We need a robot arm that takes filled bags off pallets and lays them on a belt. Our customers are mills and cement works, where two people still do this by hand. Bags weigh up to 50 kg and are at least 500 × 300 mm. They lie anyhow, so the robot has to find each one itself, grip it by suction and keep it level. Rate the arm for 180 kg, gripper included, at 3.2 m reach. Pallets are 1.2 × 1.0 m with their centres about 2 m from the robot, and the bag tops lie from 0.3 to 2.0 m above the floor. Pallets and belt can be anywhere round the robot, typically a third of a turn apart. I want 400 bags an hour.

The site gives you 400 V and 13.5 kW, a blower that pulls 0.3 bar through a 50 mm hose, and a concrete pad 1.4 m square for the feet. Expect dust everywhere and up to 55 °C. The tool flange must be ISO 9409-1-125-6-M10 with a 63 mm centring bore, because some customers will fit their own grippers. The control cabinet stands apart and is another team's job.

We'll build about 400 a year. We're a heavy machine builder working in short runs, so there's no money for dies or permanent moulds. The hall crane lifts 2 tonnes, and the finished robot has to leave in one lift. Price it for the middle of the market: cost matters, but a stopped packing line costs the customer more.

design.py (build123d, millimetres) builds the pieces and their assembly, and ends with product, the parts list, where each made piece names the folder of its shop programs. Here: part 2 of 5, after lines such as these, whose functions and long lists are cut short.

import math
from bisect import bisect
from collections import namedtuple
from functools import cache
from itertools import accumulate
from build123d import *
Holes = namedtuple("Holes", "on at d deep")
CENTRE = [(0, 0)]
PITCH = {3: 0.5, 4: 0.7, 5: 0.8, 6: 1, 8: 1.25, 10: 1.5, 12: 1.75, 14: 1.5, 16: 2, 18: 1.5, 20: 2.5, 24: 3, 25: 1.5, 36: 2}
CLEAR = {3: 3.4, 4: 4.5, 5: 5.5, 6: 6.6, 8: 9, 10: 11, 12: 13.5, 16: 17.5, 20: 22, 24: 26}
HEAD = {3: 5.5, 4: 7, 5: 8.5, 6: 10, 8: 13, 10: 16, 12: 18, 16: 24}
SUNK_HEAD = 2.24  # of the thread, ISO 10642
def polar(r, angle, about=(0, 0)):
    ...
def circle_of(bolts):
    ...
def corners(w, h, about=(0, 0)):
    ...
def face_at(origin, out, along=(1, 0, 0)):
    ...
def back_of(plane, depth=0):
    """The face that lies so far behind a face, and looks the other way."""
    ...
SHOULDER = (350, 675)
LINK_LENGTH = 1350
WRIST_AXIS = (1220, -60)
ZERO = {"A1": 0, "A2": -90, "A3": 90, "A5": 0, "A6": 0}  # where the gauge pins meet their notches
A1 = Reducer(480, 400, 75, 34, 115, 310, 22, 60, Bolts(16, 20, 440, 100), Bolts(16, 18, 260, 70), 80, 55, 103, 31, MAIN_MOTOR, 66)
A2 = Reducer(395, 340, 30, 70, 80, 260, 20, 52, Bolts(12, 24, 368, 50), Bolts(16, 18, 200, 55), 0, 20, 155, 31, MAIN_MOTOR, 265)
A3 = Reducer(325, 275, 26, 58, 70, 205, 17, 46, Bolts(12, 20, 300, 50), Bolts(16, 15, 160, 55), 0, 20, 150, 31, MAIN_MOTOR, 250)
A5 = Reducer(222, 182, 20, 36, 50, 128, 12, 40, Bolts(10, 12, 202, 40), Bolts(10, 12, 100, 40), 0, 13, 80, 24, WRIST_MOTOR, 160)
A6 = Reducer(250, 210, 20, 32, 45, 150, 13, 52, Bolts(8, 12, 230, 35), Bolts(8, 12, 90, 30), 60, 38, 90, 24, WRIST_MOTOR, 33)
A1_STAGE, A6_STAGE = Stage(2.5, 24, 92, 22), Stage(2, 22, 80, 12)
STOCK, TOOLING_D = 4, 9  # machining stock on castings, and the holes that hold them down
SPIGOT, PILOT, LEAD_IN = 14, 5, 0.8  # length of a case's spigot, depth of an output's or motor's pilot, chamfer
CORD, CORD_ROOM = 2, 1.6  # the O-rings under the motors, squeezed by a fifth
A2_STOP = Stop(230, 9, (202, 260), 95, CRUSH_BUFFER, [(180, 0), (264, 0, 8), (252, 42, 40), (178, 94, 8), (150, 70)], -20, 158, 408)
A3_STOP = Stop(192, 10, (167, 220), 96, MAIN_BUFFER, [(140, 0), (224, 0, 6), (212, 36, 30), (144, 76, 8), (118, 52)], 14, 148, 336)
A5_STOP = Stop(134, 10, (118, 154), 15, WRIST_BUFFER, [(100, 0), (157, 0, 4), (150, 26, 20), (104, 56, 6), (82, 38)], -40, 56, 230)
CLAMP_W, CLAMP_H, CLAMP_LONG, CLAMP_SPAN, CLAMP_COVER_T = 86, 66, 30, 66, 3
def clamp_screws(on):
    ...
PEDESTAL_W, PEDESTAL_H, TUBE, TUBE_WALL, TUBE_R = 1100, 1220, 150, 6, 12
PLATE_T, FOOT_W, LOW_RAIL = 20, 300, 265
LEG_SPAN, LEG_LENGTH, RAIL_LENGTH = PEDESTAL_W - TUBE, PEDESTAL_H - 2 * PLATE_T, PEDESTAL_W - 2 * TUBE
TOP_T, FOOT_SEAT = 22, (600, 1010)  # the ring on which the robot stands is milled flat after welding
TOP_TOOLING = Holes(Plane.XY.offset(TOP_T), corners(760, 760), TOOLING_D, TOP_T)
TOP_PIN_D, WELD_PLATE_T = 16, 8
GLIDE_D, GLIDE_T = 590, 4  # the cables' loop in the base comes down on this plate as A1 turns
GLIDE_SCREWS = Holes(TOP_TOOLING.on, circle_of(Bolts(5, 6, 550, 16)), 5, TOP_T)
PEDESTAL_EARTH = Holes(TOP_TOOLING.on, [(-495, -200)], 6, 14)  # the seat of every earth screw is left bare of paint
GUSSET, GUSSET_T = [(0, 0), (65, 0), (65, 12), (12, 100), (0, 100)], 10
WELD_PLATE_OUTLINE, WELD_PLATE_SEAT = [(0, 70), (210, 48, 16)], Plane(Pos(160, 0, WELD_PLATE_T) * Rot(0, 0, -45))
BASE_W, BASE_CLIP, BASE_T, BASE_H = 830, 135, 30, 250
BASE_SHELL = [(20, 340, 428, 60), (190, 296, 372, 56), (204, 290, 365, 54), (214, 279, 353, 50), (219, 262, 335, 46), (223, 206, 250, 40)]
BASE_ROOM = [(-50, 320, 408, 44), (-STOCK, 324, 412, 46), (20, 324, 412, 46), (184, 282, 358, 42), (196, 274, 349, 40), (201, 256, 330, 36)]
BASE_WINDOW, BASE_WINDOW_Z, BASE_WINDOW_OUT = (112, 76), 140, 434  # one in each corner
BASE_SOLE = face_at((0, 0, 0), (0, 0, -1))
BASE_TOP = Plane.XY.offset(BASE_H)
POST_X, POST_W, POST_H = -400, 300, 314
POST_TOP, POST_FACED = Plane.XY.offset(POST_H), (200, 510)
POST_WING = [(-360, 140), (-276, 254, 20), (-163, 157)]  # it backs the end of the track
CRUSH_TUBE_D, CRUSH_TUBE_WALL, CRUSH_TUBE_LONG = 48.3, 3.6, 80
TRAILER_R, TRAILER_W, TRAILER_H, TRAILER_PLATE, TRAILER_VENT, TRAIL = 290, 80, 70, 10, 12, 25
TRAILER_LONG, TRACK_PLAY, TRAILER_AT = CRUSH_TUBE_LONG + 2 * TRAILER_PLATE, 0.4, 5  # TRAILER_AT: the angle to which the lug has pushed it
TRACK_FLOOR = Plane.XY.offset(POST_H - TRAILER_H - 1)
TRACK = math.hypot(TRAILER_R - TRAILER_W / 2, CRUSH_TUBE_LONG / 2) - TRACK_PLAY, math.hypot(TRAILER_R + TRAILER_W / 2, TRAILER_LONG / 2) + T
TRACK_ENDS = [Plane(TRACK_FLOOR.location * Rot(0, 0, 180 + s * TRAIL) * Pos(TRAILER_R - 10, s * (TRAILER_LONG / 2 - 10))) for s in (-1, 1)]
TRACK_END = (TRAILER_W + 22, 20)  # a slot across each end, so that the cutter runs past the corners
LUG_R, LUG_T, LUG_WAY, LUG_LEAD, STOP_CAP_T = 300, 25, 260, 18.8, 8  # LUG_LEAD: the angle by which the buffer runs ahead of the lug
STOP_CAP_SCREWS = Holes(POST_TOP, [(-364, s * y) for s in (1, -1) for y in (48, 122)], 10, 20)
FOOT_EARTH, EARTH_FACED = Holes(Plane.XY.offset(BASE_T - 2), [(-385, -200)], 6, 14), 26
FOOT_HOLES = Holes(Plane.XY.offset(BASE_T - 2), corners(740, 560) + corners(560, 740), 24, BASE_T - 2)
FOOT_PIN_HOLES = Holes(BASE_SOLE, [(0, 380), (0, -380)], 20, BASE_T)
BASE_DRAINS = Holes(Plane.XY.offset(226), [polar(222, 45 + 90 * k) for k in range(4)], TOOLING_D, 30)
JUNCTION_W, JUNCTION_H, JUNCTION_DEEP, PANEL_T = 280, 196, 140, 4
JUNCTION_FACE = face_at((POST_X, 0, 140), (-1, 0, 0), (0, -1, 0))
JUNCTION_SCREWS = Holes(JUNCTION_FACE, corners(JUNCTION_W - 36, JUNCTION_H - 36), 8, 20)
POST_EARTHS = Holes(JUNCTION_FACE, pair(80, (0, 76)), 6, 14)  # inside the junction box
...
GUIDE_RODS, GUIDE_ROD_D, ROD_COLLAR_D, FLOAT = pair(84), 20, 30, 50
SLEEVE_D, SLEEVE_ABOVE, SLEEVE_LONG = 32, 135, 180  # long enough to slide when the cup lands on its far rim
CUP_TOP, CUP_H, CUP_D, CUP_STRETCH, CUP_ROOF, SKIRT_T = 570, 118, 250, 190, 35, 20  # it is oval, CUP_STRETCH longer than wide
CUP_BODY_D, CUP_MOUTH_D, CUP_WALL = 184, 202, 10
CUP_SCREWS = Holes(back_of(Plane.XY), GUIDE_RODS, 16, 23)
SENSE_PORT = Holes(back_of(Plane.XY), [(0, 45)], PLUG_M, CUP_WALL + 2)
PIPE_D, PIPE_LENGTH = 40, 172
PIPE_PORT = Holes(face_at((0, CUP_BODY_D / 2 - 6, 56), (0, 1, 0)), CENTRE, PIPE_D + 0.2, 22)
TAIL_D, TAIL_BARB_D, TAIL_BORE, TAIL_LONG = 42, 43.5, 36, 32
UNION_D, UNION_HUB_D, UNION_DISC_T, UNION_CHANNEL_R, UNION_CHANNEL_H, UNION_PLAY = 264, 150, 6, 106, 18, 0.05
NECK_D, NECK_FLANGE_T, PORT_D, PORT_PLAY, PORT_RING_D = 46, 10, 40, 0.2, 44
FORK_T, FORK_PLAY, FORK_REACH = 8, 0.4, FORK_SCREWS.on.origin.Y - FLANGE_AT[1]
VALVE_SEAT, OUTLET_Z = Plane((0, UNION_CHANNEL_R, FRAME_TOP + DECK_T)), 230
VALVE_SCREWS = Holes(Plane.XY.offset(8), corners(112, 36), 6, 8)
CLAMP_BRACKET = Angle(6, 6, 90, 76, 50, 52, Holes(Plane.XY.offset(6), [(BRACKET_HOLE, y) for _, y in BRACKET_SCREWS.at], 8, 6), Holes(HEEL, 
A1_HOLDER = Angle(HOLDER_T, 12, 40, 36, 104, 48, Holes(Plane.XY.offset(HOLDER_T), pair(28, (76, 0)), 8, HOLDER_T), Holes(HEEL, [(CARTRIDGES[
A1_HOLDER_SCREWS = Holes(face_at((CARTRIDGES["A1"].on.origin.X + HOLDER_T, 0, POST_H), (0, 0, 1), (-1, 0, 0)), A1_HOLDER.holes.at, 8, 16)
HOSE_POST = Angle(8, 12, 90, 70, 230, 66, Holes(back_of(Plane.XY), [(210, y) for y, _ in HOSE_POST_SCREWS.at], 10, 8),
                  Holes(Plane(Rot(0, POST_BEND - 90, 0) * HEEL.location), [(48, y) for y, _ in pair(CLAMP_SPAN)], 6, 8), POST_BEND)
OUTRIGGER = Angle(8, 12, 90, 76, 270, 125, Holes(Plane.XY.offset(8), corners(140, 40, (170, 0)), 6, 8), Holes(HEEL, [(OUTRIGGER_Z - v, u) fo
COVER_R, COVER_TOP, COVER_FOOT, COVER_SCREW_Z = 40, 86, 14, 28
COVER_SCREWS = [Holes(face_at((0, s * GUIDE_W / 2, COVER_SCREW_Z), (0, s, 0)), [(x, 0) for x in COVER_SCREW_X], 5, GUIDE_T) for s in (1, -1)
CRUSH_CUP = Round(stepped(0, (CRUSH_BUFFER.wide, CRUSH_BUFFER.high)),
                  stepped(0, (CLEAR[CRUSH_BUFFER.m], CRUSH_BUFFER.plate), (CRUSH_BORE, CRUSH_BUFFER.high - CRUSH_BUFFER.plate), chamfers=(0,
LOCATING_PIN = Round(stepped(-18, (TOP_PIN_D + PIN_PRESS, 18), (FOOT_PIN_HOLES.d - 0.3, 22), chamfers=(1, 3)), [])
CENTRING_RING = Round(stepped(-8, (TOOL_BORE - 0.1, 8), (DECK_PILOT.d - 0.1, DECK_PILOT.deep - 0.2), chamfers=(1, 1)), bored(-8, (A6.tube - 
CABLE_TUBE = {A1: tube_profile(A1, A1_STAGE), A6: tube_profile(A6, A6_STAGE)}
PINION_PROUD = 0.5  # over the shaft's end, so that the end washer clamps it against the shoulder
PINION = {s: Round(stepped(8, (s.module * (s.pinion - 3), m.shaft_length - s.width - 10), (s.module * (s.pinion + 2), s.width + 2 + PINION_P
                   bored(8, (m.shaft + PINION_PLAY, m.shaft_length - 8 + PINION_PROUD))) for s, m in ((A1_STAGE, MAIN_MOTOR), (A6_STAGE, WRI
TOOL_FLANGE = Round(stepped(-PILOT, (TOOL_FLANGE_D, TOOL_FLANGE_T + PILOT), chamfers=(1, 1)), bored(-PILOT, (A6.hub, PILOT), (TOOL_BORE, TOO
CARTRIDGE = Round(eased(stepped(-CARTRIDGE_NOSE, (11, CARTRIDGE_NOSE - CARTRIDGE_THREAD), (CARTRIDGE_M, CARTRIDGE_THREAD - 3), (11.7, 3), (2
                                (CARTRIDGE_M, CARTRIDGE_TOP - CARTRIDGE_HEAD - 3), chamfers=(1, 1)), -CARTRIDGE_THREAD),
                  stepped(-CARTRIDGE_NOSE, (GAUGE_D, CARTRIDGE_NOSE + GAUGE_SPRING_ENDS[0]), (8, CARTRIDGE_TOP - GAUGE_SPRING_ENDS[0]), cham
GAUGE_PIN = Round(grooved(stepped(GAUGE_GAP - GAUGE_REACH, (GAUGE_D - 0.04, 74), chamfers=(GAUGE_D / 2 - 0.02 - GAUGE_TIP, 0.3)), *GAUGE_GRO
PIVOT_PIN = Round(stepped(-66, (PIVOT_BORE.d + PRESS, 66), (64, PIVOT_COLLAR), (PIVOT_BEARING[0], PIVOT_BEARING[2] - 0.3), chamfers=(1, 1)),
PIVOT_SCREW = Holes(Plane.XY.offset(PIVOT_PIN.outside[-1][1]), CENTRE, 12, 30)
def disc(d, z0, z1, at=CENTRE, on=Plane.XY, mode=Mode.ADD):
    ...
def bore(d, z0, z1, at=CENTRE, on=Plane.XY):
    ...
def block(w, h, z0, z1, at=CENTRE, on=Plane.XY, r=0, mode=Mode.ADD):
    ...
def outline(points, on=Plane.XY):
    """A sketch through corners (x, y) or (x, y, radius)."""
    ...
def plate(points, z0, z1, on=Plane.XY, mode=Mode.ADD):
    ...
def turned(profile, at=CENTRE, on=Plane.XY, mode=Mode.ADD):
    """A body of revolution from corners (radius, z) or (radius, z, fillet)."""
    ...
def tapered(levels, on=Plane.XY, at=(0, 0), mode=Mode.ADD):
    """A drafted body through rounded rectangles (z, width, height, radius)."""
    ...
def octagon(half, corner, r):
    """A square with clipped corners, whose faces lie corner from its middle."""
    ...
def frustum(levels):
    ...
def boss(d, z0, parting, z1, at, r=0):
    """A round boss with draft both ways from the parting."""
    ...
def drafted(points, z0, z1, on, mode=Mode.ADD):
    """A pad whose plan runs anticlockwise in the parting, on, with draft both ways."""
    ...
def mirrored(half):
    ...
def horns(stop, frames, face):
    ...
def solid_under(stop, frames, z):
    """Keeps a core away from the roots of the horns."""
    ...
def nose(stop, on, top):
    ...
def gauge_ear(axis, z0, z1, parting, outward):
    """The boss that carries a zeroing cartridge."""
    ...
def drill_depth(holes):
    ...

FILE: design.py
def tapped(holes):
    """Blind threads, with the tap drill's run-out and point."""
    r, end = (holes.d - PITCH[holes.d]) / 2, drill_depth(holes)
    turned([(0, 0), (holes.d / 2, 0), (holes.d / 2, -holes.deep), (r, -holes.deep), (r, -end), (0, -end - r * math.tan(math.radians(20)))], holes.at, holes.on, Mode.SUBTRACT)


def drilled(holes):
    bore(holes.d, -holes.deep, 0, holes.at, holes.on)


def sunk(holes):
    """Blind holes that end in a twist drill's point."""
    turned([(0, 0), (holes.d / 2, 0), (holes.d / 2, -holes.deep), (0, -holes.deep - 0.3 * holes.d)], holes.at, holes.on, Mode.SUBTRACT)


def cleared(holes):
    drilled(holes._replace(d=CLEAR[holes.d]))


def countersunk(holes):
    cleared(holes)
    r = SUNK_HEAD * holes.d / 2
    turned([(0, 0), (r, 0), (0, -r)], holes.at, holes.on, Mode.SUBTRACT)


def spot_faced(holes, d, high=STOCK + 4):
    bore(d, 0, high, holes.at, holes.on)


def seat(holes):
    """A bore that locates, with its lead-in."""
    r = holes.d / 2
    turned([(0, 0), (r + LEAD_IN, 0), (r, -LEAD_IN), (r, -holes.deep), (0, -holes.deep)], holes.at, holes.on, Mode.SUBTRACT)


def gauge_way(axis):
    return CARTRIDGES[axis]._replace(d=CARTRIDGE_M - PITCH[CARTRIDGE_M], deep=GAUGE_REACH - 4)


def cartridge_cuts(axis):
    tapped(CARTRIDGES[axis])
    drilled(gauge_way(axis))


def notch(axis):
    on = NOTCHES[axis]
    plate([(0, -NOTCH_DEEP), (NOTCH_DEEP + 1, 1), (-NOTCH_DEEP - 1, 1)], -NOTCH_LONG[axis] / 2, NOTCH_LONG[axis] / 2, face_at(on.origin, on.x_dir, on.y_dir), Mode.SUBTRACT)


def nose_cuts(axis):
    bore(NOTCH_LONG[axis] + NOSE_MARGIN, 0, STOCK + 1, on=NOTCHES[axis])
    notch(axis)


def section(x, y0, y1, z0, z1, n, mid, slope):
    """The outline across x: y0 to y1 wide at z = mid, z0 to z1 high; n is 2 for an ellipse, 6 for nearly square. Both halves lean in by slope."""
    y, half, edges = (y0 + y1) / 2, (y1 - y0) / 2, []
    for high in (z1 - mid, z0 - mid):
        lean = slope * abs(high)
        turns = [k * math.pi / 400 for k in range(401)]
        rise = [abs(math.sin(t)) ** (2 / n) if 0 < k < 400 else 0 for k, t in enumerate(turns)]
        fine = [(x, y + (half - lean * r) * math.copysign(abs(math.cos(t)) ** (2 / n), math.cos(t)), mid + high * r) for t, r in zip(turns, rise)]
        run = [0, *accumulate(math.dist(a, b) for a, b in zip(fine, fine[1:]))]
        spots = [(bisect(run, s) - 1, s) for s in (run[-1] * k / 12 for k in range(1, 12))]
        points = [fine[0], *(tuple(a + (b - a) * (s - run[i]) / (run[i + 1] - run[i]) for a, b in zip(fine[i], fine[i + 1])) for i, s in spots), fine[-1]]
        ways = [Vector(0, -lean, way * high).normalized() * (run[-1] / 12) for way in (1, -1)]
        edges.append(Edge.make_spline([Vector(p) for p in points], ways, parameters=list(range(13)), scale=False))
    return Wire(edges)


def even(rows, count):
    """Rows at even steps, on curves that pass through the given ones and never overshoot them."""
    steps = [math.hypot(b[0] - a[0], max(abs(v - u) for u, v in zip(a[1:5], b[1:5]))) for a, b in zip(rows, rows[1:])]
    rates = [[(v - u) / h for u, v in zip(a, b)] for a, b, h in zip(rows, rows[1:], steps)]
    slopes = [rates[0], *([2 * p * q / (p + q) if p * q > 0 else 0 for p, q in zip(a, b)] for a, b in zip(rates, rates[1:])), rates[-1]]
    for i in range(count):
        s, k = i * sum(steps) / (count - 1), 0
        while k < len(steps) - 1 and s > steps[k]:
            s, k = s - steps[k], k + 1
        t, h = s / steps[k], steps[k]
        yield [(1 + 2 * t) * (1 - t) ** 2 * a + t * (1 - t) ** 2 * h * p + t * t * (3 - 2 * t) * b + t * t * (t - 1) * h * q for a, b, p, q in zip(rows[k], rows[k + 1], slopes[k], slopes[k + 1])]


def barrel_end(row, depth, mid):
    """Rows that close an end round an axis along z."""
    x, y0, y1, z0, z1, n = row
    y = (y0 + y1) / 2
    shares = [(f, 1 - (1 - f) ** 4 * 1.3) for f in (0.12, 0.2, 0.3, 0.4, 0.5, 0.6, 0.7, 0.8, 0.87, 0.93, 0.97, 0.99, 1)]
    return [(x + depth * (1 - math.sqrt(1 - f * f)), y + (y0 - y) * f, y + (y1 - y) * f, mid + (z0 - mid) * g, mid + (z1 - mid) * g, n) for f, g in shares]


def sculpted(rows, mid=None, start=0, end=0, draft=2, on=Plane.XY, mode=Mode.ADD):
    """A smooth body along x through rows (x, y0, y1, z0, z1, n), parted at z = mid; start and end close it as a barrel of that radius."""
    rows = (barrel_end(rows[0], start, mid) if start else rows[:1]) + rows[1:-1] + (barrel_end(rows[-1], -end, mid)[::-1] if end else rows[-1:])
    wires = [on * section(*r, (r[3] + r[4]) / 2 if mid is None else mid, math.tan(math.radians(draft))) for r in even(rows, 44 if start and end else 32 if start or end else 18)]
    add(Solid.make_loft(wires), mode=mode)


# What a drive asks of the two castings that it joins

def case_screws(unit, on):
    return Holes(on, circle_of(unit.case_bolts), unit.case_bolts.m, unit.case_bolts.length - unit.flange + 4)


def case_bore(unit, on):
    return Holes(on, CENTRE, unit.body, SPIGOT + 2)


def motor_screws(motor, on):
    return Holes(on, circle_of(motor.bolts), motor.bolts.m, motor.bolts.length - motor.side // 10 + 3)


def motor_bore(motor, on):
    return Holes(on, CENTRE, motor.spigot, PILOT)


def motor_groove(motor, on):
    """The step round the spigot in which the motor's O-ring lies."""
    return Holes(on, CENTRE, motor.spigot + 2.6 * CORD, CORD_ROOM)


def output_bore(unit, on):
    return Holes(on.offset(PILOT), CENTRE, unit.hub, PILOT)


def output_screws(unit, on):
    grip = unit.out_bolts.length - max(1.5 * unit.out_bolts.m, 14)
    return Holes(back_of(on, grip), circle_of(unit.out_bolts), unit.out_bolts.m, grip)


def tube_seats(unit, on):
    """The counterbore and the press seat of a cable tube."""
    return Holes(on, CENTRE, unit.tube + 13, 4), Holes(on.offset(-4), CENTRE, unit.tube + 4, unit.wall - 3)


def pinion_way(unit, stage, on):
    return Holes(on.offset(-PILOT), CENTRE, stage.module * (stage.pinion + 2) + 7, unit.motor.shaft_length - 2)


def gear_room(unit, on, through):
    """The core of a gear chamber: its print stands out of the seat, and a stem of diameter through passes the motor's wall."""
    r, floor = unit.body / 2 - STOCK, unit.wall - unit.stack
    turned([(0, 40), (r - 1, 40), (r, STOCK + 2), (r - 2, floor, 6), (through / 2, floor), (through / 2 - 2, -unit.stack - 40), (0, -unit.stack - 40)], on=on)


def housing_cuts(unit, on, motor_face):
    seat(case_bore(unit, on))
    tapped(case_screws(unit, on))
    drilled(motor_bore(unit.motor, motor_face))
    drilled(motor_groove(unit.motor, motor_face))
    tapped(motor_screws(unit.motor, motor_face))


def hollow_axis_cuts(unit, stage, roof, motor_face):
    recess, press_seat = tube_seats(unit, roof)
    drilled(recess)
    seat(press_seat)
    tapped(TUBE_SCREWS[unit])
    drilled(pinion_way(unit, stage, motor_face))


def output_faced(unit):
    return unit.hub + (90 if unit.tube else 50)


def output_cuts(unit, on):
    spot_faced(output_bore(unit, on), output_faced(unit))
    seat(output_bore(unit, on))
    cleared(output_screws(unit, on))
    spot_faced(output_screws(unit, on), HEAD[unit.out_bolts.m] + 2)


def relief(unit):
    return unit.out_bolts.circle - 44


def relieved(unit, on):
    """The middle of a joint face is cast hollow."""
    turned([(0, -5), (relief(unit) / 2 - 2, -5, 3), (relief(unit) / 2, 12), (0, 12)], on=on, mode=Mode.SUBTRACT)


def clamp_pad(on, deep, mode=Mode.ADD, stock=STOCK):
    """A raised seat for a clamp, with its machining stock."""
    tapered([(-deep, CLAMP_W + 4 + deep / 3, CLAMP_LONG + 4 + deep / 3, 10), (stock, CLAMP_W + 2, CLAMP_LONG + 2, 6)], on, mode=mode)


def clamp_post(on, levels, at, mode=Mode.ADD):
    """A drafted post whose top slopes as the clamp's seat."""
    with BuildPart(mode=Mode.PRIVATE) as post:
        tapered(levels, at=at)
        split(bisect_by=on, keep=Keep.BOTTOM)
    add(post.part, mode=mode)


def clamp_cuts(on):
    with BuildSketch(on, mode=Mode.PRIVATE) as lane:
        SlotCenterToCenter(CLAMP_W, 40)
    extrude(lane.sketch, STOCK + 2, dir=on.z_dir, mode=Mode.SUBTRACT)
    tapped(clamp_screws(on))


# Castings: each is its outside less its cores, then machined

WORK_ROOM = (4000, 4000, 4000)


@cache
def base_outside():
    with BuildPart() as base:
        extrude(outline(octagon(BASE_W / 2, (BASE_W - BASE_CLIP) / math.sqrt(2), 40), Plane.XY.offset(-STOCK)), BASE_T + STOCK, taper=3)
        frustum(BASE_SHELL)
        turned([(0, 210), (198, 210), (194, BASE_H + PILOT + STOCK), (0, BASE_H + PILOT + STOCK)])
        with BuildPart():  # the post for the stop and the junction box
            tapered([(20, 194, POST_W + 16, 22), (POST_H + STOCK, 178, POST_W, 18)], at=(POST_X + 86, 0))
            extrude(outline(mirrored(POST_WING), Plane.XY.offset(20)), POST_H + STOCK - 20, dir=(0, 0, 1), taper=1.5)
            turned([(0, 218), (236, 218), (238, LUG_WAY), (LUG_R + 8, LUG_WAY), (LUG_R + 10, 330), (0, 330)], mode=Mode.SUBTRACT)  # the lug's way
        block(30, POST_W + 30, BASE_T, POST_H + 10, [(POST_X - 15, 0)], mode=Mode.SUBTRACT)
    return base.part


@cache
def base_core():
    with BuildPart() as core:
        frustum(BASE_ROOM)
        turned([(0, 190), (50, 190), (46, 300), (0, 300)])
        for turn in (45, 135):
            diagonal = Plane.XY.rotated((0, 0, turn))
            block(*BASE_WINDOW, -BASE_WINDOW_OUT, BASE_WINDOW_OUT, [(0, BASE_WINDOW_Z)], face_at((0, 0, 0), diagonal.x_dir, diagonal.y_dir), r=16)
        tapered([(-50, 150, 256, 20), (-STOCK, 154, 260, 20), (202, 148, 254, 20)], at=(POST_X + 104, 0))
        with BuildPart():  # the post is hollow behind the track, and under its wings
            plate(mirrored([(POST_X + 30, 127), (-342, 130), (-274, 222, 8), (-214, 170)]), 100, 224)
            plate(mirrored([(POST_X + 30, 127), (-300, 130)]), 100, POST_H - 32)
            turned([(0, 202), (TRACK[1] - 30, 202), (TRACK[1] + 16, 224), (TRACK[1] + 16, POST_H), (0, POST_H)], mode=Mode.SUBTRACT)
        block(214, 150, -230, 40, [(0, -12)], JUNCTION_FACE, r=25)  # cable way through the post
    return core.part


def track_plan():
    with BuildSketch(TRACK_FLOOR, mode=Mode.PRIVATE) as plan:
        Circle(TRACK[1])
        Circle(TRACK[0], mode=Mode.SUBTRACT)
        add(outline(mirrored([tuple(TRACK_ENDS[0].from_local_coords((u, 0)))[:2] for u in (-60, 160)])), mode=Mode.INTERSECT)
        with Locations(*(TRACK_FLOOR.location.inverse() * on.location for on in TRACK_ENDS)):
            SlotCenterToCenter(*TRACK_END)
    return plan.sketch


def make_base_frame():
    with BuildPart() as base:
        add(base_outside())
        add(base_core(), mode=Mode.SUBTRACT)
        with BuildPart(mode=Mode.INTERSECT):  # what the cutters leave
            Box(*WORK_ROOM)
            block(BASE_W + 20, BASE_W + 20, 0, 10, on=BASE_SOLE, mode=Mode.SUBTRACT)
            block(*POST_FACED, 0, 10, [(POST_X + 86, 0)], POST_TOP, mode=Mode.SUBTRACT)
            extrude(track_plan(), TRAILER_H + 2, dir=(0, 0, 1), mode=Mode.SUBTRACT)
            output_cuts(A1, BASE_TOP)
            cleared(FOOT_HOLES)
            spot_faced(FOOT_HOLES, 48)
            spot_faced(FOOT_EARTH, EARTH_FACED)
            for holes in (FOOT_PIN_HOLES, BASE_DRAINS):
                drilled(holes)
            for holes in (STOP_CAP_SCREWS, A1_HOLDER_SCREWS, JUNCTION_SCREWS, POST_EARTHS, FOOT_EARTH, clamp_screws(BASE_CLAMP)):
                tapped(holes)
    return base.part


@cache
def column_outside():
    with BuildPart() as column:
        sculpted(COLUMN_HULL, 0)
        sculpted(COLUMN_BOWL, draft=0, on=UPRIGHT)
        turned([(0, STOCK - 1), (281, STOCK - 1, 25), (290, 200), (0, 200)], on=A2_SEAT, mode=Mode.SUBTRACT)  # room for the link arm
        turned([(0, -100), (204, -100, 26), (220, 0), (214, 89), (0, 89)], [SHOULDER])  # cheek
        crown = CHEEK_TOP.origin.Y + STOCK + 0.5
        plate([(crown - 2.5, -110), (crown, 0), (crown - 2.5, 110), (crown + 30, 0)], SHOULDER[0] - 100, SHOULDER[0] + 100, UPRIGHT, Mode.SUBTRACT)
        boss(58, -8, 0, 88.5, [polar(234, 138, SHOULDER)], 4)
        horns(A2_STOP, A2_HORNS, A2_SEAT)
        gauge_ear("A2", -6, 87, 0, A2_NOSE_ANGLE - ZERO["A2"])
        drafted([(*p, 6) for p in corners(56, 60, (0, STOCK - 30))], -28, 28, Plane(TAIL_PAD.origin))
        boss(146, -85, 0, PIVOT_BORE.on.origin.Z + STOCK, [PIVOT], 10)
        boss(122, 0, 0, OUTLET.origin.Z + STOCK, [(OUTLET.origin.X, OUTLET.origin.Y)], 3)
        tapered([(-64, 110, 52, 14), (STOCK, 80, 40, 8)], HOSE_POST_SCREWS.on)
        tapered([(-50, 200, 100, 20), (0, 136, 76, 10)], CONVERTER_PAD)
        tapered([(-2 * COLUMN_PAD.origin.Z, 106, 90, 10), (-COLUMN_PAD.origin.Z, 130, 104, 14), (0, 106, 90, 10)], COLUMN_PAD)
        turned([(0, STOCK), (160, STOCK, 3), (221, 120), (0, 120)], on=A2_MOTOR, mode=Mode.SUBTRACT)  # the dish round the motor
    return column.part


@cache
def column_core():
    with BuildPart() as core:
        sculpted(COLUMN_ROOM, 0)
        sculpted(BOWL_ROOM, draft=0, on=UPRIGHT)
        turned([(0, -200), (246, -200), (192, -90), (192, 62), (298, 62), (306, 200), (0, 200)], [SHOULDER], mode=Mode.SUBTRACT)
        bore(440, -100, STOCK - 1, on=A1_FLOOR)
        block(230, 230, -100, STOCK - 1, on=A1_MOTOR, r=20, mode=Mode.SUBTRACT)
        bore(112, -200, 200, [PIVOT])
        solid_under(A2_STOP, A2_HORNS, 40)
        tapered([(-30, 70, 30, 10), (0, 90, 50, 10)], HOSE_POST_SCREWS.on, mode=Mode.SUBTRACT)
        plate([(*p, 34) for p in A1_WELL], STOCK - 1, 380, A1_FLOOR)  # opening for the A1 motor
        plate([(-60, 506, 40), (90, 636, 22), (-350, 626, 30), (-296, 506, 40)], -250, -60)  # side window
        disc(60, -200, 40, on=OUTLET)
        gear_room(A1, A1_SEAT, A1.tube - STOCK)
    return core.solids().sort_by(SortBy.VOLUME)[-1]


@cache
def shoulder_core():
    with BuildPart() as core:
        gear_room(A2, A2_SEAT, 120)
        turned([(0, -30), (52, -30, 10), (52, 46, 8), (0, 46)], [polar(142, a, SHOULDER) for a in (42, -42)])  # keeps the wall even behind horn and ear
    return core.part


@cache
def pivot_core():
    with BuildPart() as core:
        turned([(0, -130), (38, -130), (40, -85), (44, -40), (44, 120, 10), (26, 146), (24, 280), (0, 280)], [PIVOT])  # open to the left
    return core.part


def make_rotating_column():
    with BuildPart() as column:
        add(column_outside())
        add([column_core(), shoulder_core(), pivot_core()], mode=Mode.SUBTRACT)
        with BuildPart(mode=Mode.INTERSECT):  # what the cutters leave
            Box(*WORK_ROOM)
            for on, d in ((A1_SEAT, A1.d + 10), (A2_SEAT, A2_STOP.faced), (A2_MOTOR, A2_MOTOR_FACED), (PIVOT_BORE.on, 150), (OUTLET, 120), (TAIL_PAD, 90)):
                bore(d, 0, STOCK + 2, on=on)
            plate([(*p, 25) for p in A1_PAD], 0, STOCK + 2, A1_FLOOR, Mode.SUBTRACT)
            block(120, 60, 0, STOCK + 2, on=HOSE_POST_SCREWS.on, mode=Mode.SUBTRACT)
            block(170, 200, 0, 14, on=CHEEK_TOP, mode=Mode.SUBTRACT)
            housing_cuts(A1, A1_SEAT, A1_MOTOR)
            hollow_axis_cuts(A1, A1_STAGE, A1_FLOOR, A1_MOTOR)
            housing_cuts(A2, A2_SEAT, A2_MOTOR)
            seat(PIVOT_BORE)
            block(*A2_GAUGE_ROOM, 0, 50, on=A2_GAUGE_SEAT, r=10, mode=Mode.SUBTRACT)
            cartridge_cuts("A2")
            for holes in (PLUGS["A1"], PLUGS["A2"], COLUMN_DRAINS, COLUMN_TOOLING, A1_DOWEL):
                drilled(holes)
            for holes in (*A2_BUFFERS, *COLUMN_EYES, *FORK_SEATS, OUTLET_SCREWS, HOSE_POST_SCREWS, CONVERTER_SCREWS, BRACKET_SCREWS, COLUMN_EARTHS):
                tapped(holes)
    return column.part


@cache
def link_outside():
    with BuildPart() as link:
        sculpted(LINK_SKIN, LINK_MID, start=190, end=165)
        arch = [(-260, -260), (20, -260), (60, -190, 60), (134, -90, 120), (128, 70, 110), (40, 150, 60), (0, 260), (-260, 260)]
        with BuildPart(mode=Mode.SUBTRACT):
            loft([outline(arch, Plane.XY.offset(LINK_FLOOR)), outline(arch, Plane((10, 0, 390)))], ruled=True)
            with BuildPart(mode=Mode.SUBTRACT):
                plate(ROOT_RIB, 60, 270, Plane.XZ)
                turned([(0, LINK_FLOOR - 1), (160, LINK_FLOOR - 1, 24), (168, 400), (0, 400)], mode=Mode.SUBTRACT)
        lug = face_at((*ROD_PIN, 0), (0, 0, 1), (2, -1, 0))  # the ears for the counterbalance
        sculpted([(-60, -60, 60, 178, 334, 6), (90, -52, 66, 178, 340, 5), (170, -50, 70, 178, 342, 4.5), (260, -40, 60, 180, 330, 4)], LINK_MID, start=60, on=lug)
        low, high = Plane.XY.offset(LINK_MID).rotated((0, 0, A2_NOSE_ANGLE)), Plane((LINK_LENGTH, 0, LINK_MID))
        for stop, on, under, top in ((A2_STOP, low, 169, A2_NOSE_TOP), (A3_STOP, high, 160, A3_NOSE_TOP)):
            nose(stop, on, top)
            drafted(mirrored([(stop.nose[0] - 34, 66, 8), (stop.nose[1] - 14, 32, 8)]), under, top - 3, on)
        for unit, on in ((A2, LINK_LOW), (A3, LINK_HIGH)):
            turned([(0, -20), (unit.hub / 2 + 26, -20), (unit.hub / 2 + 18, PILOT + STOCK), (0, PILOT + STOCK)], on=on)
            relieved(unit, on)
        clamp_post(SHOULDER_CLAMP, *SHOULDER_POST)
        for on in LINK_HOSE_CLAMPS:
            clamp_pad(on, 16)
    return link.part


@cache
def link_core():
    with BuildPart() as core:
        sculpted(LINK_ROOM)
        turned([(0, ELBOW_FLOOR), (118, ELBOW_FLOOR, 14), (126, 350), (0, 350)], [(LINK_LENGTH, 0)])
        block(90, 56, 192, 228, [(LINK_LENGTH + 130, 0)], r=20)  # keeps the wall even behind the nose
        for on in LINK_HOSE_CLAMPS:
            clamp_pad(on, 24, Mode.SUBTRACT)
        clamp_post(ELBOW_CLAMP, *ELBOW_POST, Mode.SUBTRACT)
    return core.part


@cache
def ear_core():
    with BuildPart() as core:
        plate([(-70, 130), (60, 130), (170, 84), (206, 156), (108, 208, 12), (156, 290), (-70, 290)], *EAR_GAP)
    return core.part


def make_link_arm():
    with BuildPart() as link:
        add(link_outside())
        add([link_core(), ear_core()], mode=Mode.SUBTRACT)
        with BuildPart(mode=Mode.INTERSECT):  # what the cutters leave
            Box(*WORK_ROOM)
            output_cuts(A2, LINK_LOW)
            output_cuts(A3, LINK_HIGH)
            spot_faced(ROD_PIN_BORE, 84, 20)
            seat(ROD_PIN_BORE)
            tapped(ROD_PIN_SCREWS)
            tapped(LINK_EYE)
            nose_cuts("A2")
            nose_cuts("A3")
            spot_faced(CORE_HOLE, CORE_PLUG_D + 2)
            drilled(CORE_HOLE)
            drilled(LINK_TOOLING)
            spot_faced(LINK_EARTH, EARTH_FACED)
            tapped(LINK_EARTH)
            for on in (SHOULDER_CLAMP, ELBOW_CLAMP):
                tapped(clamp_screws(on))
            for on in LINK_HOSE_CLAMPS:
                clamp_cuts(on)
    return link.part

@cache
def arm_outside():
    with BuildPart() as arm:
        sculpted(ARM_SKIN, ARM_MID, end=112)
        turned([(0, STOCK), (224, STOCK), (340, 50), (0, 50)], on=A3_SEAT, mode=Mode.SUBTRACT)
        turned([(0, PILOT + STOCK), (104, PILOT + STOCK), (112, -8), (170, -8, 5), (206, 80), (0, 80)], on=ARM_TIP, mode=Mode.SUBTRACT)  # room for the swing frame
        turned([(0, STOCK), (134, STOCK), (152, 40), (0, 40)], on=A3_MOTOR, mode=Mode.SUBTRACT)
        turned([(0, TIP_FLOOR), (68, TIP_FLOOR, 6), (72, 180), (0, 180)], [WRIST_AXIS], mode=Mode.SUBTRACT)
        nose(A5_STOP, Plane((*WRIST_AXIS, ARM_MID), x_dir=(-1, 0, 0)), ARM_MID + 6)
        horns(A3_STOP, A3_HORNS, A3_SEAT)
        gauge_ear("A3", CARTRIDGES["A3"].on.origin.Z - 2, 83, ARM_MID, ZERO["A3"])
        drafted(ARM_PAD, 14, 80, Plane.XY.offset(ARM_MID))
        relieved(A5, ARM_TIP)
        for on in (ARM_CLAMP, ARM_HOSE_CLAMP):
            clamp_pad(on, 44, stock=0)
        for on in (TIP_CLAMP, *GUIDE_CLAMPS):
            clamp_pad(on, 44)
    return arm.part


@cache
def arm_core():
    with BuildPart() as core:
        sculpted(ARM_ROOM)
        block(176, 156, 75, 132, [(1083, -60)], r=12)
        turned([(0, -100), (148, -100), (148, 30), (166, 42), (166, 100), (0, 100)], mode=Mode.SUBTRACT)
        bore(184, 0, 200, [WRIST_AXIS])
        solid_under(A3_STOP, A3_HORNS, 38)
        plate(ARM_PAD, 14, 80, mode=Mode.SUBTRACT)
        for on in (ARM_CLAMP, ARM_HOSE_CLAMP, GUIDE_CLAMPS[1]):
            clamp_pad(on, 24, Mode.SUBTRACT)
        gear_room(A3, A3_SEAT, 120)
        block(170, 60, 40, 170, [(ARM_OPENING_X, 0)], face_at((0, 0, 0), (0, 1, 0)), r=28)  # the wrist's cables go in here
        block(170, 56, 100, 190, [(900, -100)], r=26)  # and come out here
    return core.part


def make_arm():
    with BuildPart() as arm:
        add(arm_outside())
        add(arm_core(), mode=Mode.SUBTRACT)
        with BuildPart(mode=Mode.INTERSECT):  # what the cutters leave
            Box(*WORK_ROOM)
            for on, d in ((A3_SEAT, A3_STOP.faced), (A3_MOTOR, A3_MOTOR_FACED), (CARTRIDGES["A3"].on, GAUGE_FACED)):
                bore(d, 0, STOCK + 2, on=on)
            bore(TIP_COVER_D + 2, 0, 20, on=TIP_COVER_SCREWS.on)
            housing_cuts(A3, A3_SEAT, A3_MOTOR)
            output_cuts(A5, ARM_TIP)
            drilled(PLUGS["A3"])
            cartridge_cuts("A3")
            nose_cuts("A5")
            for holes in (*A3_BUFFERS, ARM_EYE, TIP_COVER_SCREWS, clamp_screws(ARM_CLAMP), clamp_screws(ARM_HOSE_CLAMP)):
                tapped(holes)
            for on in (TIP_CLAMP, *GUIDE_CLAMPS):
                clamp_cuts(on)
    return arm.part


@cache
def swing_outside():
    with BuildPart() as frame:
        sculpted(SWING_WEB, SWING_MID)
        turned([(0, -79), (114, -79, 14), (120, SWING_MID), (119, 9), (0, 9)])  # the ear on A5
        horns(A5_STOP, A5_HORNS, A5_SEAT)
        gauge_ear("A5", CARTRIDGES["A5"].on.origin.Z - 2, 7, SWING_MID, 180 + ZERO["A5"])
        with BuildPart() as drum:  # on A6
            with BuildSketch(A6_SEAT.offset(STOCK)), Locations(*DRUM):
                SlotCenterToCenter(-SWING_MID, DRUM_D, rotation=90)
            extrude(amount=-A6.stack - 2 * STOCK)
            fillet(drum.edges().group_by(Axis.Y)[-1], 10)
        tapered([(-14, 46, 76, 8), (0, 40, 70, 6)], FORK_SCREWS.on)
        turned([(0, STOCK - 1), (86, STOCK - 1), (84, -40, 20), (40, -80, 20), (0, -80)], on=A6_MOTOR)
    return frame.part


@cache
def swing_cores():
    with BuildPart() as core:
        gear_room(A5, A5_SEAT, 60)
        gear_room(A6, A6_SEAT, A6.tube - STOCK)
        turned([(0, 40), (22, 40), (24, -26), (46, -26, 8), (46, -56, 12), (0, -56)], on=A6_MOTOR)
        plate([(56, -108, 7), (86, -86), (114, -40, 8), (146, -62, 10), (146, -156, 10), (80, -142, 8)], -54, 40)  # pocket in the web
    return core.part


def make_swing_frame():
    with BuildPart() as frame:
        add(swing_outside())
        add(swing_cores(), mode=Mode.SUBTRACT)
        with BuildPart(mode=Mode.INTERSECT):  # what the cutters leave
            Box(*WORK_ROOM)
            bore(A5_STOP.faced, 0, STOCK + 2, on=A5_SEAT)
            spot_faced(CARTRIDGES["A5"], GAUGE_FACED)
            cartridge_cuts("A5")
            bore(WRIST_MOTOR_FACED, 0, 10, on=A5_MOTOR)
            bore(WRIST_MOTOR_FACED - 24, 0, 50, on=A6_MOTOR)
            bore(A6_FACED, 0, 10, DRUM, A6_SEAT)
            bore(ROOF_FACED, 0, 30, on=A6_ROOF)
            block(*WRIST_CLAMP_FACED, 0, STOCK + 2, on=WRIST_CLAMP, r=10, mode=Mode.SUBTRACT)
            housing_cuts(A5, A5_SEAT, A5_MOTOR)
            housing_cuts(A6, A6_SEAT, A6_MOTOR)
            hollow_axis_cuts(A6, A6_STAGE, A6_ROOF, A6_MOTOR)
            drilled(PLUGS["A5"])
            drilled(PLUGS["A6"])
            for holes in (*A5_BUFFERS, A6_HOLDER_SCREWS, FORK_SCREWS, clamp_screws(WRIST_CLAMP)):
                tapped(holes)
    return frame.part


@cache
def junction_outside():
    with BuildPart() as box:
        tapered([(-STOCK, JUNCTION_W + 6, JUNCTION_H + 6, 20), (JUNCTION_DEEP + STOCK, JUNCTION_W, JUNCTION_H, 17)])
    return box.part


@cache
def junction_core():
    with BuildPart() as core:
        block(JUNCTION_W - 16, JUNCTION_H - 16, -40, JUNCTION_DEEP + 40, r=62)
        block(*BOX_EARTH_RIB, -STOCK, BOX_EARTH.on.origin.Z, [(x - 2, y) for x, y in BOX_EARTH.at], r=3, mode=Mode.SUBTRACT)
    return core.part


def make_junction_box():
    with BuildPart() as box:
        add(junction_outside())
        add(junction_core(), mode=Mode.SUBTRACT)
        block(400, 400, 0, JUNCTION_DEEP, mode=Mode.INTERSECT)
        bore(CLEAR[JUNCTION_SCREWS.d], 0, JUNCTION_DEEP, JUNCTION_SCREWS.at)
        tapped(BOX_EARTH)
    return box.part


@cache
def converter_box_outside():
    with BuildPart() as box:
        tapered([(0, BOX_L - 4, BOX_W - 4, 10), (BOX_H + STOCK, BOX_L, BOX_W, 12)])
    return box.part


@cache
def converter_box_core():
    with BuildPart() as core:
        tapered([(z, BOX_L - 2 * (BOX_RIM + lean), BOX_W - 2 * (BOX_RIM + lean), BOX_CORNER - lean) for z, lean in ((BOX_FLOOR + 1, 2), (BOX_H + STOCK, 0), (BOX_H + 40, 2))])
        turned([(0, 0), (6, 0), (3.5, BOARD_SEAT.origin.Z + 2), (0, BOARD_SEAT.origin.Z + 2)], BOARD_SCREWS.at, Plane((BOARD_SEAT.origin.X, 0, 0)), Mode.SUBTRACT)
        turned([(0, -12), (HEAT_BOSS_D / 2 + 1, -12), (HEAT_BOSS_D / 2, 2), (0, 2)], on=HEAT_BOSS, mode=Mode.SUBTRACT)
    return core.part


BOX_FEET = Holes(Plane.XY.offset(BOX_FLOOR), CONVERTER_SCREWS.at, CONVERTER_SCREWS.d, BOX_FLOOR)


def rim_line(wider=0):
    """The middle of the box's rim, or a line so far outside it."""
    return outline([(*p, BOX_CORNER + BOX_RIM / 2 + wider) for p in corners(BOX_L - BOX_RIM + 2 * wider, BOX_W - BOX_RIM + 2 * wider)])


def make_converter_seal():
    with BuildPart() as seal:
        extrude(rim_line(LID_GROOVE_W / 2 - 0.2) - rim_line(0.2 - LID_GROOVE_W / 2), LID_SEAL_T, dir=(0, 0, 1))
    return seal.part


def make_converter_box():
    with BuildPart() as box:
        add(converter_box_outside())
        add(converter_box_core(), mode=Mode.SUBTRACT)
        block(400, 400, 0, BOX_H, mode=Mode.INTERSECT)
        extrude(Pos(0, 0, BOX_H) * (rim_line(LID_GROOVE_W / 2) - rim_line(-LID_GROOVE_W / 2)), LID_GROOVE_DEEP, dir=(0, 0, -1), mode=Mode.SUBTRACT)
        spot_faced(BOARD_SCREWS, 10)
        spot_faced(BOX_FEET, 14)
        spot_faced(BOX_GLANDS, BOX_GLAND_FACED)
        bore(HEAT_BOSS_D + 4, 0, STOCK, on=HEAT_BOSS)
        cleared(BOX_FEET)
        drilled(BOX_GLANDS)
        tapped(BOARD_SCREWS)
        tapped(LID_SCREWS)
    return box.part


def oval(profile):
    """A body of revolution, drawn out along x."""
    for s in (1, -1):
        end = face_at((s * CUP_STRETCH / 2, 0, 0), (-s, 0, 0), (0, -s, 0))
        revolve(outline(profile, end), Axis(end.origin, (0, 0, 1)), 180)
    plate(profile[1:-1] + [(-r, *rest) for r, *rest in profile[-2:0:-1]], -CUP_STRETCH / 2, CUP_STRETCH / 2, Plane.YZ)


@cache
def suction_head_outside():
    with BuildPart() as head:
        rim = CUP_H + STOCK
        oval([(0, -STOCK), (CUP_BODY_D / 2 - 4, -STOCK, 8), (CUP_BODY_D / 2, 86, 6), (CUP_D / 2 - 1, 90, 6), (CUP_D / 2, rim), (0, rim)])
    return head.part


@cache
def suction_head_core():
    with BuildPart() as core:
        mouth, room = CUP_MOUTH_D / 2 - 1, CUP_BODY_D / 2 - CUP_WALL
        oval([(0, CUP_H + 40), (mouth - 2, CUP_H + 40), (mouth, CUP_H + STOCK), (mouth - 2, 104, 4), (room, 100, 8), (room - 4, SENSE_PORT.deep, 3), (0, SENSE_PORT.deep)])
        turned([(0, 0), (20, 0), (17, CUP_ROOF, 3), (0, CUP_ROOF)], GUIDE_RODS, mode=Mode.SUBTRACT)  # bosses for the rods and the pipe
        block(PIPE_D + 16, 24, 0, 86, [(0, PIPE_PORT.on.origin.Y - PIPE_PORT.deep + 16)], r=6, mode=Mode.SUBTRACT)
    return core.part


def make_suction_head():
    with BuildPart() as head:
        add(suction_head_outside())
        add(suction_head_core(), mode=Mode.SUBTRACT)
        block(600, 600, 0, CUP_H, mode=Mode.INTERSECT)
        tapped(CUP_SCREWS)
        drilled(SENSE_PORT)
        spot_faced(PIPE_PORT, 50)
        seat(PIPE_PORT)
    return head.part


# Sawn pieces

def box_section(length):
    with BuildPart() as tube:
        block(TUBE, TUBE, 0, length, r=TUBE_R)
        block(TUBE - 2 * TUBE_WALL, TUBE - 2 * TUBE_WALL, 0, length, r=TUBE_R - TUBE_WALL, mode=Mode.SUBTRACT)
    return tube.part


def make_pedestal_leg():
    return box_section(LEG_LENGTH)


def make_pedestal_rail():
    return box_section(RAIL_LENGTH)


def make_suction_pipe():
    with BuildPart() as pipe:
        disc(PIPE_D, 0, PIPE_LENGTH)
        bore(PIPE_D - 4, 0, PIPE_LENGTH)
    return pipe.part


def make_crush_tube():
    return ring(CRUSH_TUBE_D - 2 * CRUSH_TUBE_WALL, CRUSH_TUBE_D, 0, CRUSH_TUBE_LONG)


# Flat pieces

def make_pedestal_top():
    with BuildPart() as top:
        block(PEDESTAL_W, PEDESTAL_W, 0, TOP_T, r=TUBE_R)
        bore(FOOT_SEAT[1], PLATE_T, TOP_T)
        disc(FOOT_SEAT[0], PLATE_T, TOP_T)
        bore(CLEAR[FOOT_HOLES.d], 0, PLATE_T, FOOT_HOLES.at)
        bore(TOP_PIN_D, 0, PLATE_T, FOOT_PIN_HOLES.at)
        drilled(TOP_TOOLING)
        drilled(GLIDE_SCREWS)
        tapped(PEDESTAL_EARTH)
        block(*HAND_HOLE, 0, TOP_T, [(BASE_CLAMP.origin.X, 0)], r=30, mode=Mode.SUBTRACT)
    return top.part


GLIDE_HOLES = GLIDE_SCREWS._replace(on=Plane.XY.offset(GLIDE_T), deep=GLIDE_T)


def make_glide_plate():
    with BuildPart() as glide:
        disc(GLIDE_D, 0, GLIDE_T)
        block(HAND_HOLE[0] + 60, HAND_HOLE[1] - 6, 0, GLIDE_T, [(BASE_CLAMP.origin.X - 33, 0)], r=30, mode=Mode.SUBTRACT)  # it laps the hand hole's edge by 3
        countersunk(GLIDE_HOLES)
    return glide.part


def make_trailing_stop_plate():
    with BuildPart() as end:
        block(TRAILER_W, TRAILER_H, 0, TRAILER_PLATE, r=2)
        bore(TRAILER_VENT, 0, TRAILER_PLATE)
    return end.part


WELD_PLATE_THREADS, NUT_PLATE_THREADS = (clamp_screws(on)._replace(deep=WELD_PLATE_T) for on in (WELD_PLATE_SEAT, Plane.XY.offset(WELD_PLATE_T)))


def make_weld_plate():
    with BuildPart() as lug:
        plate(mirrored(WELD_PLATE_OUTLINE), 0, WELD_PLATE_T)
        drilled(WELD_PLATE_THREADS)
    return lug.part


def make_nut_plate():
    with BuildPart() as pad:
        block(CLAMP_W + 4, CLAMP_LONG + 4, 0, WELD_PLATE_T, r=6)
        drilled(NUT_PLATE_THREADS)
    return pad.part


def make_foot_gusset():
    with BuildPart() as gusset:
        plate(GUSSET, 0, GUSSET_T)
    return gusset.part


def make_foot_plate():
    with BuildPart() as foot:
        block(FOOT_W, FOOT_W, 0, PLATE_T, r=10)
        bore(CLEAR[24], 0, PLATE_T, corners(FOOT_W - 70, FOOT_W - 70) + CENTRE)  # anchor holes, and the leg's vent
    return foot.part


STOP_LUG_HOLES = Holes(Plane.XY.offset(LUG_T), [circle_of(A1.case_bolts)[k] for k in (1, 0, -1, -2)], A1.case_bolts.m, LUG_T)


def make_stop_lug():
    with BuildPart() as lug:
        neck, tip = (polar(TRAILER_LONG / 2, LUG_LEAD - 90, polar(u, LUG_LEAD)) for u in (240, LUG_R))  # its flanks lie flat on the buffer
        plate(mirrored([polar(190, 33), (*polar(240, 33), 8), (*polar(242, 18), 60), (*neck, 8), (*tip, 4)]), 0, LUG_T)
        bore(A1.body + 2, 0, LUG_T)
        cleared(STOP_LUG_HOLES)
    return lug.part


def make_stop_cap():
    with BuildPart() as cap:
        near, far = A1_HOLDER.width / 2 + 2, POST_W / 2 - 2
        plate([(POST_X + 2, near, 4), (-220, near), (-174, 152), (-274, 240, 12), (-343, far, 6), (POST_X + 2, far, 16)], 0, STOP_CAP_T)
        bore(A1.d + 12, 0, STOP_CAP_T)
        bore(CLEAR[STOP_CAP_SCREWS.d], 0, STOP_CAP_T, STOP_CAP_SCREWS.at[:2])
    return cap.part


A6_HOLDER_THREAD = Holes(Plane.XY.offset(HOLDER_T), [(0, CARTRIDGES["A6"].on.origin.Y)], CARTRIDGE_M, HOLDER_T)


def make_a6_gauge_holder():
    with BuildPart() as holder:
        block(36, 144, 0, HOLDER_T, [(4, -174)], r=8)
        bore(CLEAR[A6_HOLDER_SCREWS.d], 0, HOLDER_T, A6_HOLDER_SCREWS.at)
        drilled(A6_HOLDER_THREAD)
    return holder.part


PANEL_THREADS, SIGNAL_SOCKETS = (Holes(Plane.XY.offset(PANEL_T), at, m, PANEL_T) for at, m in ((MOTOR_SOCKET_SCREWS, 4), ([DATA_SOCKET, TOOL_SOCKET], 18)))
PANEL_EARTHS = Holes(back_of(Plane.XY), [(x, -y) for x, y in EARTH_STUDS], 6, PANEL_T)


def make_connector_panel():
    with BuildPart() as panel:
        block(JUNCTION_W, JUNCTION_H, 0, PANEL_T, r=17)
        bore(CLEAR[JUNCTION_SCREWS.d], 0, PANEL_T, JUNCTION_SCREWS.at)
        block(112, 36, 0, PANEL_T, [MOTOR_SOCKET], r=3, mode=Mode.SUBTRACT)
        drilled(PANEL_THREADS)
        bore(SIGNAL_SOCKETS.d + 0.4, 0, PANEL_T, SIGNAL_SOCKETS.at)
        cleared(PANEL_EARTHS)
    return panel.part


def make_converter_lid():
    with BuildPart() as lid:
        block(BOX_L, BOX_W, 0, LID_T, r=12)
        bore(CLEAR[LID_SCREWS.d], 0, LID_T, LID_SCREWS.at)
    return lid.part


def make_converter_board():
    with BuildPart() as board:
        block(BOARD_L, BOARD_W, 0, BOARD_T)
        bore(BOARD_HOLE, 0, BOARD_T, BOARD_SCREWS.at)
    return board.part


def make_wrist_cover():
    with BuildPart() as cover:
        disc(TIP_COVER_D, 0, PANEL_T)
        bore(CLEAR[TIP_COVER_SCREWS.d], 0, PANEL_T, TIP_COVER_SCREWS.at)
    return cover.part


def make_pivot_retainer():
    with BuildPart() as retainer:
        disc(60, 0, STOP_CAP_T)
        bore(CLEAR[PIVOT_SCREW.d], 0, STOP_CAP_T)
    return retainer.part


DECK_TOP = Plane.XY.offset(DECK_T)
DECK_FLANGE_HOLES, DECK_PIN = TOOL_SCREWS._replace(on=DECK_TOP, deep=DECK_T), TOOL_PIN._replace(on=back_of(Plane.XY), d=10.1, deep=11)
DECK_CABLE_HOLE, FLOOR_CABLE_HOLE, SLEEVE_SEATS = Holes(DECK_TOP, CENTRE, A6.tube - 6, DECK_T), Holes(DECK_TOP, [(0, -SENSE_PORT.at[0][1])], 40, DECK_T), Holes(DECK_TOP, GUIDE_RODS, SLEEVE_D, DECK_T)
DECK_PORT = Holes(DECK_TOP, [(0, UNION_CHANNEL_R)], PORT_D, DECK_T)
DECK_VALVE_SCREWS = VALVE_SCREWS._replace(on=Plane((0, UNION_CHANNEL_R, DECK_T)), deep=14)


def deck():
    block(FRAME_X, FRAME_Y, 0, DECK_T)
    for holes in DECK_EDGES + DECK_ENDS:
        tapped(holes)


def make_gripper_top():
    with BuildPart() as top:
        deck()
        cleared(DECK_FLANGE_HOLES)
        drilled(DECK_PIN)
        seat(DECK_CABLE_HOLE)
        seat(DECK_PILOT)
        seat(DECK_PORT)
        tapped(DECK_VALVE_SCREWS)
    return top.part


def make_gripper_floor():
    with BuildPart() as floor:
        deck()
        seat(SLEEVE_SEATS)
        seat(FLOOR_CABLE_HOLE)
    return floor.part


def frame_wall(width, holes, r):
    block(width, FRAME_H - FRAME_TOP, 0, holes.deep, [(0, (FRAME_TOP + FRAME_H) / 2)], r=r)
    cleared(holes)


def make_gripper_cheek():
    with BuildPart() as cheek:
        frame_wall(CHEEK_W, CHEEK_HOLES, 14)
        plate(CHEEK_WINDOW, 0, CHEEK_T, mode=Mode.SUBTRACT)
        drilled(IO_BOX_SCREWS)
        drilled(CLIP_SCREW)
    return cheek.part


def make_gripper_side():
    with BuildPart() as side:
        frame_wall(FRAME_X - 1, SIDE_HOLES, 3)
        drilled(SIDE_MOUNTS)
    return side.part


def make_gripper_hose_side():
    with BuildPart() as side:
        frame_wall(FRAME_X - 1, SIDE_HOLES, 3)
        bore(TAIL_D + 10, 0, SIDE_T, [(0, OUTLET_Z)])
    return side.part


FORK_HOLES = FORK_SCREWS._replace(on=Plane.XY.offset(FORK_T), deep=FORK_T)


def make_union_fork():
    """Its slot runs on above the neck, so that a key reaches the reducer's drain plug."""
    half = [(20, 34, 8), (20, -14, 30), (42, 68 - FORK_REACH, 20), (42, -FORK_REACH - 16, 6)]
    with BuildPart() as fork:
        plate(half[::-1] + [(-x, *rest) for x, *rest in half], 0, FORK_T)
        block(NECK_D + FORK_PLAY, 108, 0, FORK_T, [(0, -FORK_REACH)], r=20, mode=Mode.SUBTRACT)
        cleared(FORK_HOLES)
    return fork.part


def make_suction_cup_skirt():
    with BuildPart() as skirt:
        with BuildSketch():
            SlotCenterToCenter(CUP_STRETCH, CUP_D)
            SlotCenterToCenter(CUP_STRETCH, CUP_MOUTH_D, mode=Mode.SUBTRACT)
        extrude(amount=SKIRT_T)
    return skirt.part


# Bent pieces

def angle_bracket(a):
    with BuildPart() as bracket:
        tip, crook = polar(a.leg, 180 - a.bend), a.t * math.tan(math.radians(a.bend / 2))
        plate([(0, 0, a.r + a.t), (a.foot, 0), (a.foot, a.t), (crook, a.t, a.r), polar(a.t, 90 - a.bend, tip), tip], -a.width / 2, a.width / 2, Plane.XZ)
        plate(mirrored([(-a.leg, a.width / 2), (a.r + 3 * a.t, a.width / 2), (a.foot, a.toe / 2, 6)]), 0, a.leg, mode=Mode.INTERSECT)
        cleared(a.holes)
        drilled(a.threads)
    return bracket.part


def make_clamp_bracket():
    return angle_bracket(CLAMP_BRACKET)


def make_a1_gauge_holder():
    return angle_bracket(A1_HOLDER)


def make_hose_post():
    return angle_bracket(HOSE_POST)


def make_camera_outrigger():
    return angle_bracket(OUTRIGGER)


CLINCH_HOLE = 6.4


def channel(half, web, edge, r):
    """A U along x: its outside is half wide each way, with the web at z = web and the edges at z = edge."""
    inner = web + math.copysign(GUIDE_T, edge - web)
    side = [(half, web, r + GUIDE_T), (half, edge), (half - GUIDE_T, edge), (half - GUIDE_T, inner, r)]
    plate(side + [(-y, *rest) for y, *rest in side[::-1]], -GUIDE_LENGTH / 2, GUIDE_LENGTH / 2, Plane.YZ)


def make_hose_guide():
    with BuildPart() as guide:
        channel(GUIDE_W / 2, 0, GUIDE_SIDE, GUIDE_T)
        bore(CLEAR[6], 0, GUIDE_T, corners(GUIDE_SPAN, CLAMP_SPAN))
        for holes in COVER_SCREWS:
            drilled(holes._replace(d=CLINCH_HOLE))
    return guide.part


def make_hose_guide_cover():
    with BuildPart() as cover:
        channel(GUIDE_W / 2 + GUIDE_T, COVER_TOP + GUIDE_T, COVER_FOOT, COVER_R)
        for holes in COVER_SCREWS:
            bore(CLEAR[6], 0, GUIDE_T, holes.at, holes.on)  # wide, as the cover grows with heat
    return cover.part


# Turned pieces

def lathed(piece):
    turned(piece.outside + (piece.inside[::-1] or [(0, piece.outside[-1][1]), (0, piece.outside[0][1])]))


def plain_turned(piece, *threads):
    with BuildPart() as part:
        lathed(piece)
        for holes in threads:
            tapped(holes)
    return part.part


BACKLASH = 0.1


def gear_outline(module, teeth):
    """Involute teeth of 20 degrees, the first on +x."""
    pitch, pressure = module * teeth / 2, math.radians(20)
    base, root, tip = pitch * math.cos(pressure), pitch - 1.25 * module, pitch + module

    def half_angle(r):
        slope = math.acos(min(base / r, 1))
        return math.degrees(math.pi / 2 / teeth - BACKLASH / 2 / pitch + math.tan(pressure) - pressure - math.tan(slope) + slope)
    radii = [max(base, root) + (tip - max(base, root)) * f for f in (0, 0.4, 1)]
    with BuildSketch(mode=Mode.PRIVATE) as gear:
        edges = []
        for middle in (k * 360 / teeth for k in range(teeth)):
            for s in (-1, 1):
                edges.append(Edge.make_three_point_arc(*(polar(r, middle + s * half_angle(r)) for r in radii)))
                if root < base:
                    edges.append(Edge.make_line(*(polar(r, middle + s * half_angle(base)) for r in (root, base))))
            edges.append(Edge.make_line(*(polar(tip, middle + s * half_angle(tip)) for s in (-1, 1))))
            edges.append(Edge.make_line(polar(root, middle + half_angle(root)), polar(root, middle + 360 / teeth - half_angle(root))))
        add(Face(Wire.combine(edges)[0]))
    return gear.sketch


def keyway_depth(motor):
    return motor.shaft / 2 + motor.key.deep


def pinion(stage, motor):
    """It runs at 11 to 14 m/s, so its flanks are ground; like the other input gears, it comes matched from the reducer's maker."""
    with BuildPart() as gear:
        lathed(PINION[stage])
        extrude(gear_outline(stage.module, stage.pinion), motor.shaft_length + PINION_PROUD, dir=(0, 0, 1), mode=Mode.INTERSECT)
        block(keyway_depth(motor), motor.key.width, 0, motor.shaft_length + PINION_PROUD, [(keyway_depth(motor) / 2, 0)], mode=Mode.SUBTRACT)
    return gear.part


def make_a1_cable_tube():
    return plain_turned(CABLE_TUBE[A1])


def make_a6_cable_tube():
    return plain_turned(CABLE_TUBE[A6])


FLANGE_SCREWS = output_screws(A6, back_of(Plane.XY))


def make_tool_flange():
    with BuildPart() as flange:
        lathed(TOOL_FLANGE)
        cleared(FLANGE_SCREWS)
        spot_faced(FLANGE_SCREWS, HEAD[FLANGE_SCREWS.d] + 2, TOOL_FLANGE_T)
        tapped(TOOL_SCREWS)
        drilled(TOOL_PIN)
        notch("A6")
    return flange.part

def make_zeroing_cartridge():
    with BuildPart() as cartridge:
        lathed(CARTRIDGE)
        hexagon(CARTRIDGE_FLATS, -CARTRIDGE_NOSE, CARTRIDGE_TOP, Mode.INTERSECT)
    return cartridge.part


def make_crush_cup():
    return plain_turned(CRUSH_CUP)


def make_gauge_pin():
    return plain_turned(GAUGE_PIN)


def make_locating_pin():
    return plain_turned(LOCATING_PIN)


def make_centring_ring():
    return plain_turned(CENTRING_RING)


def make_pivot_pin():
    return plain_turned(PIVOT_PIN, PIVOT_SCREW)
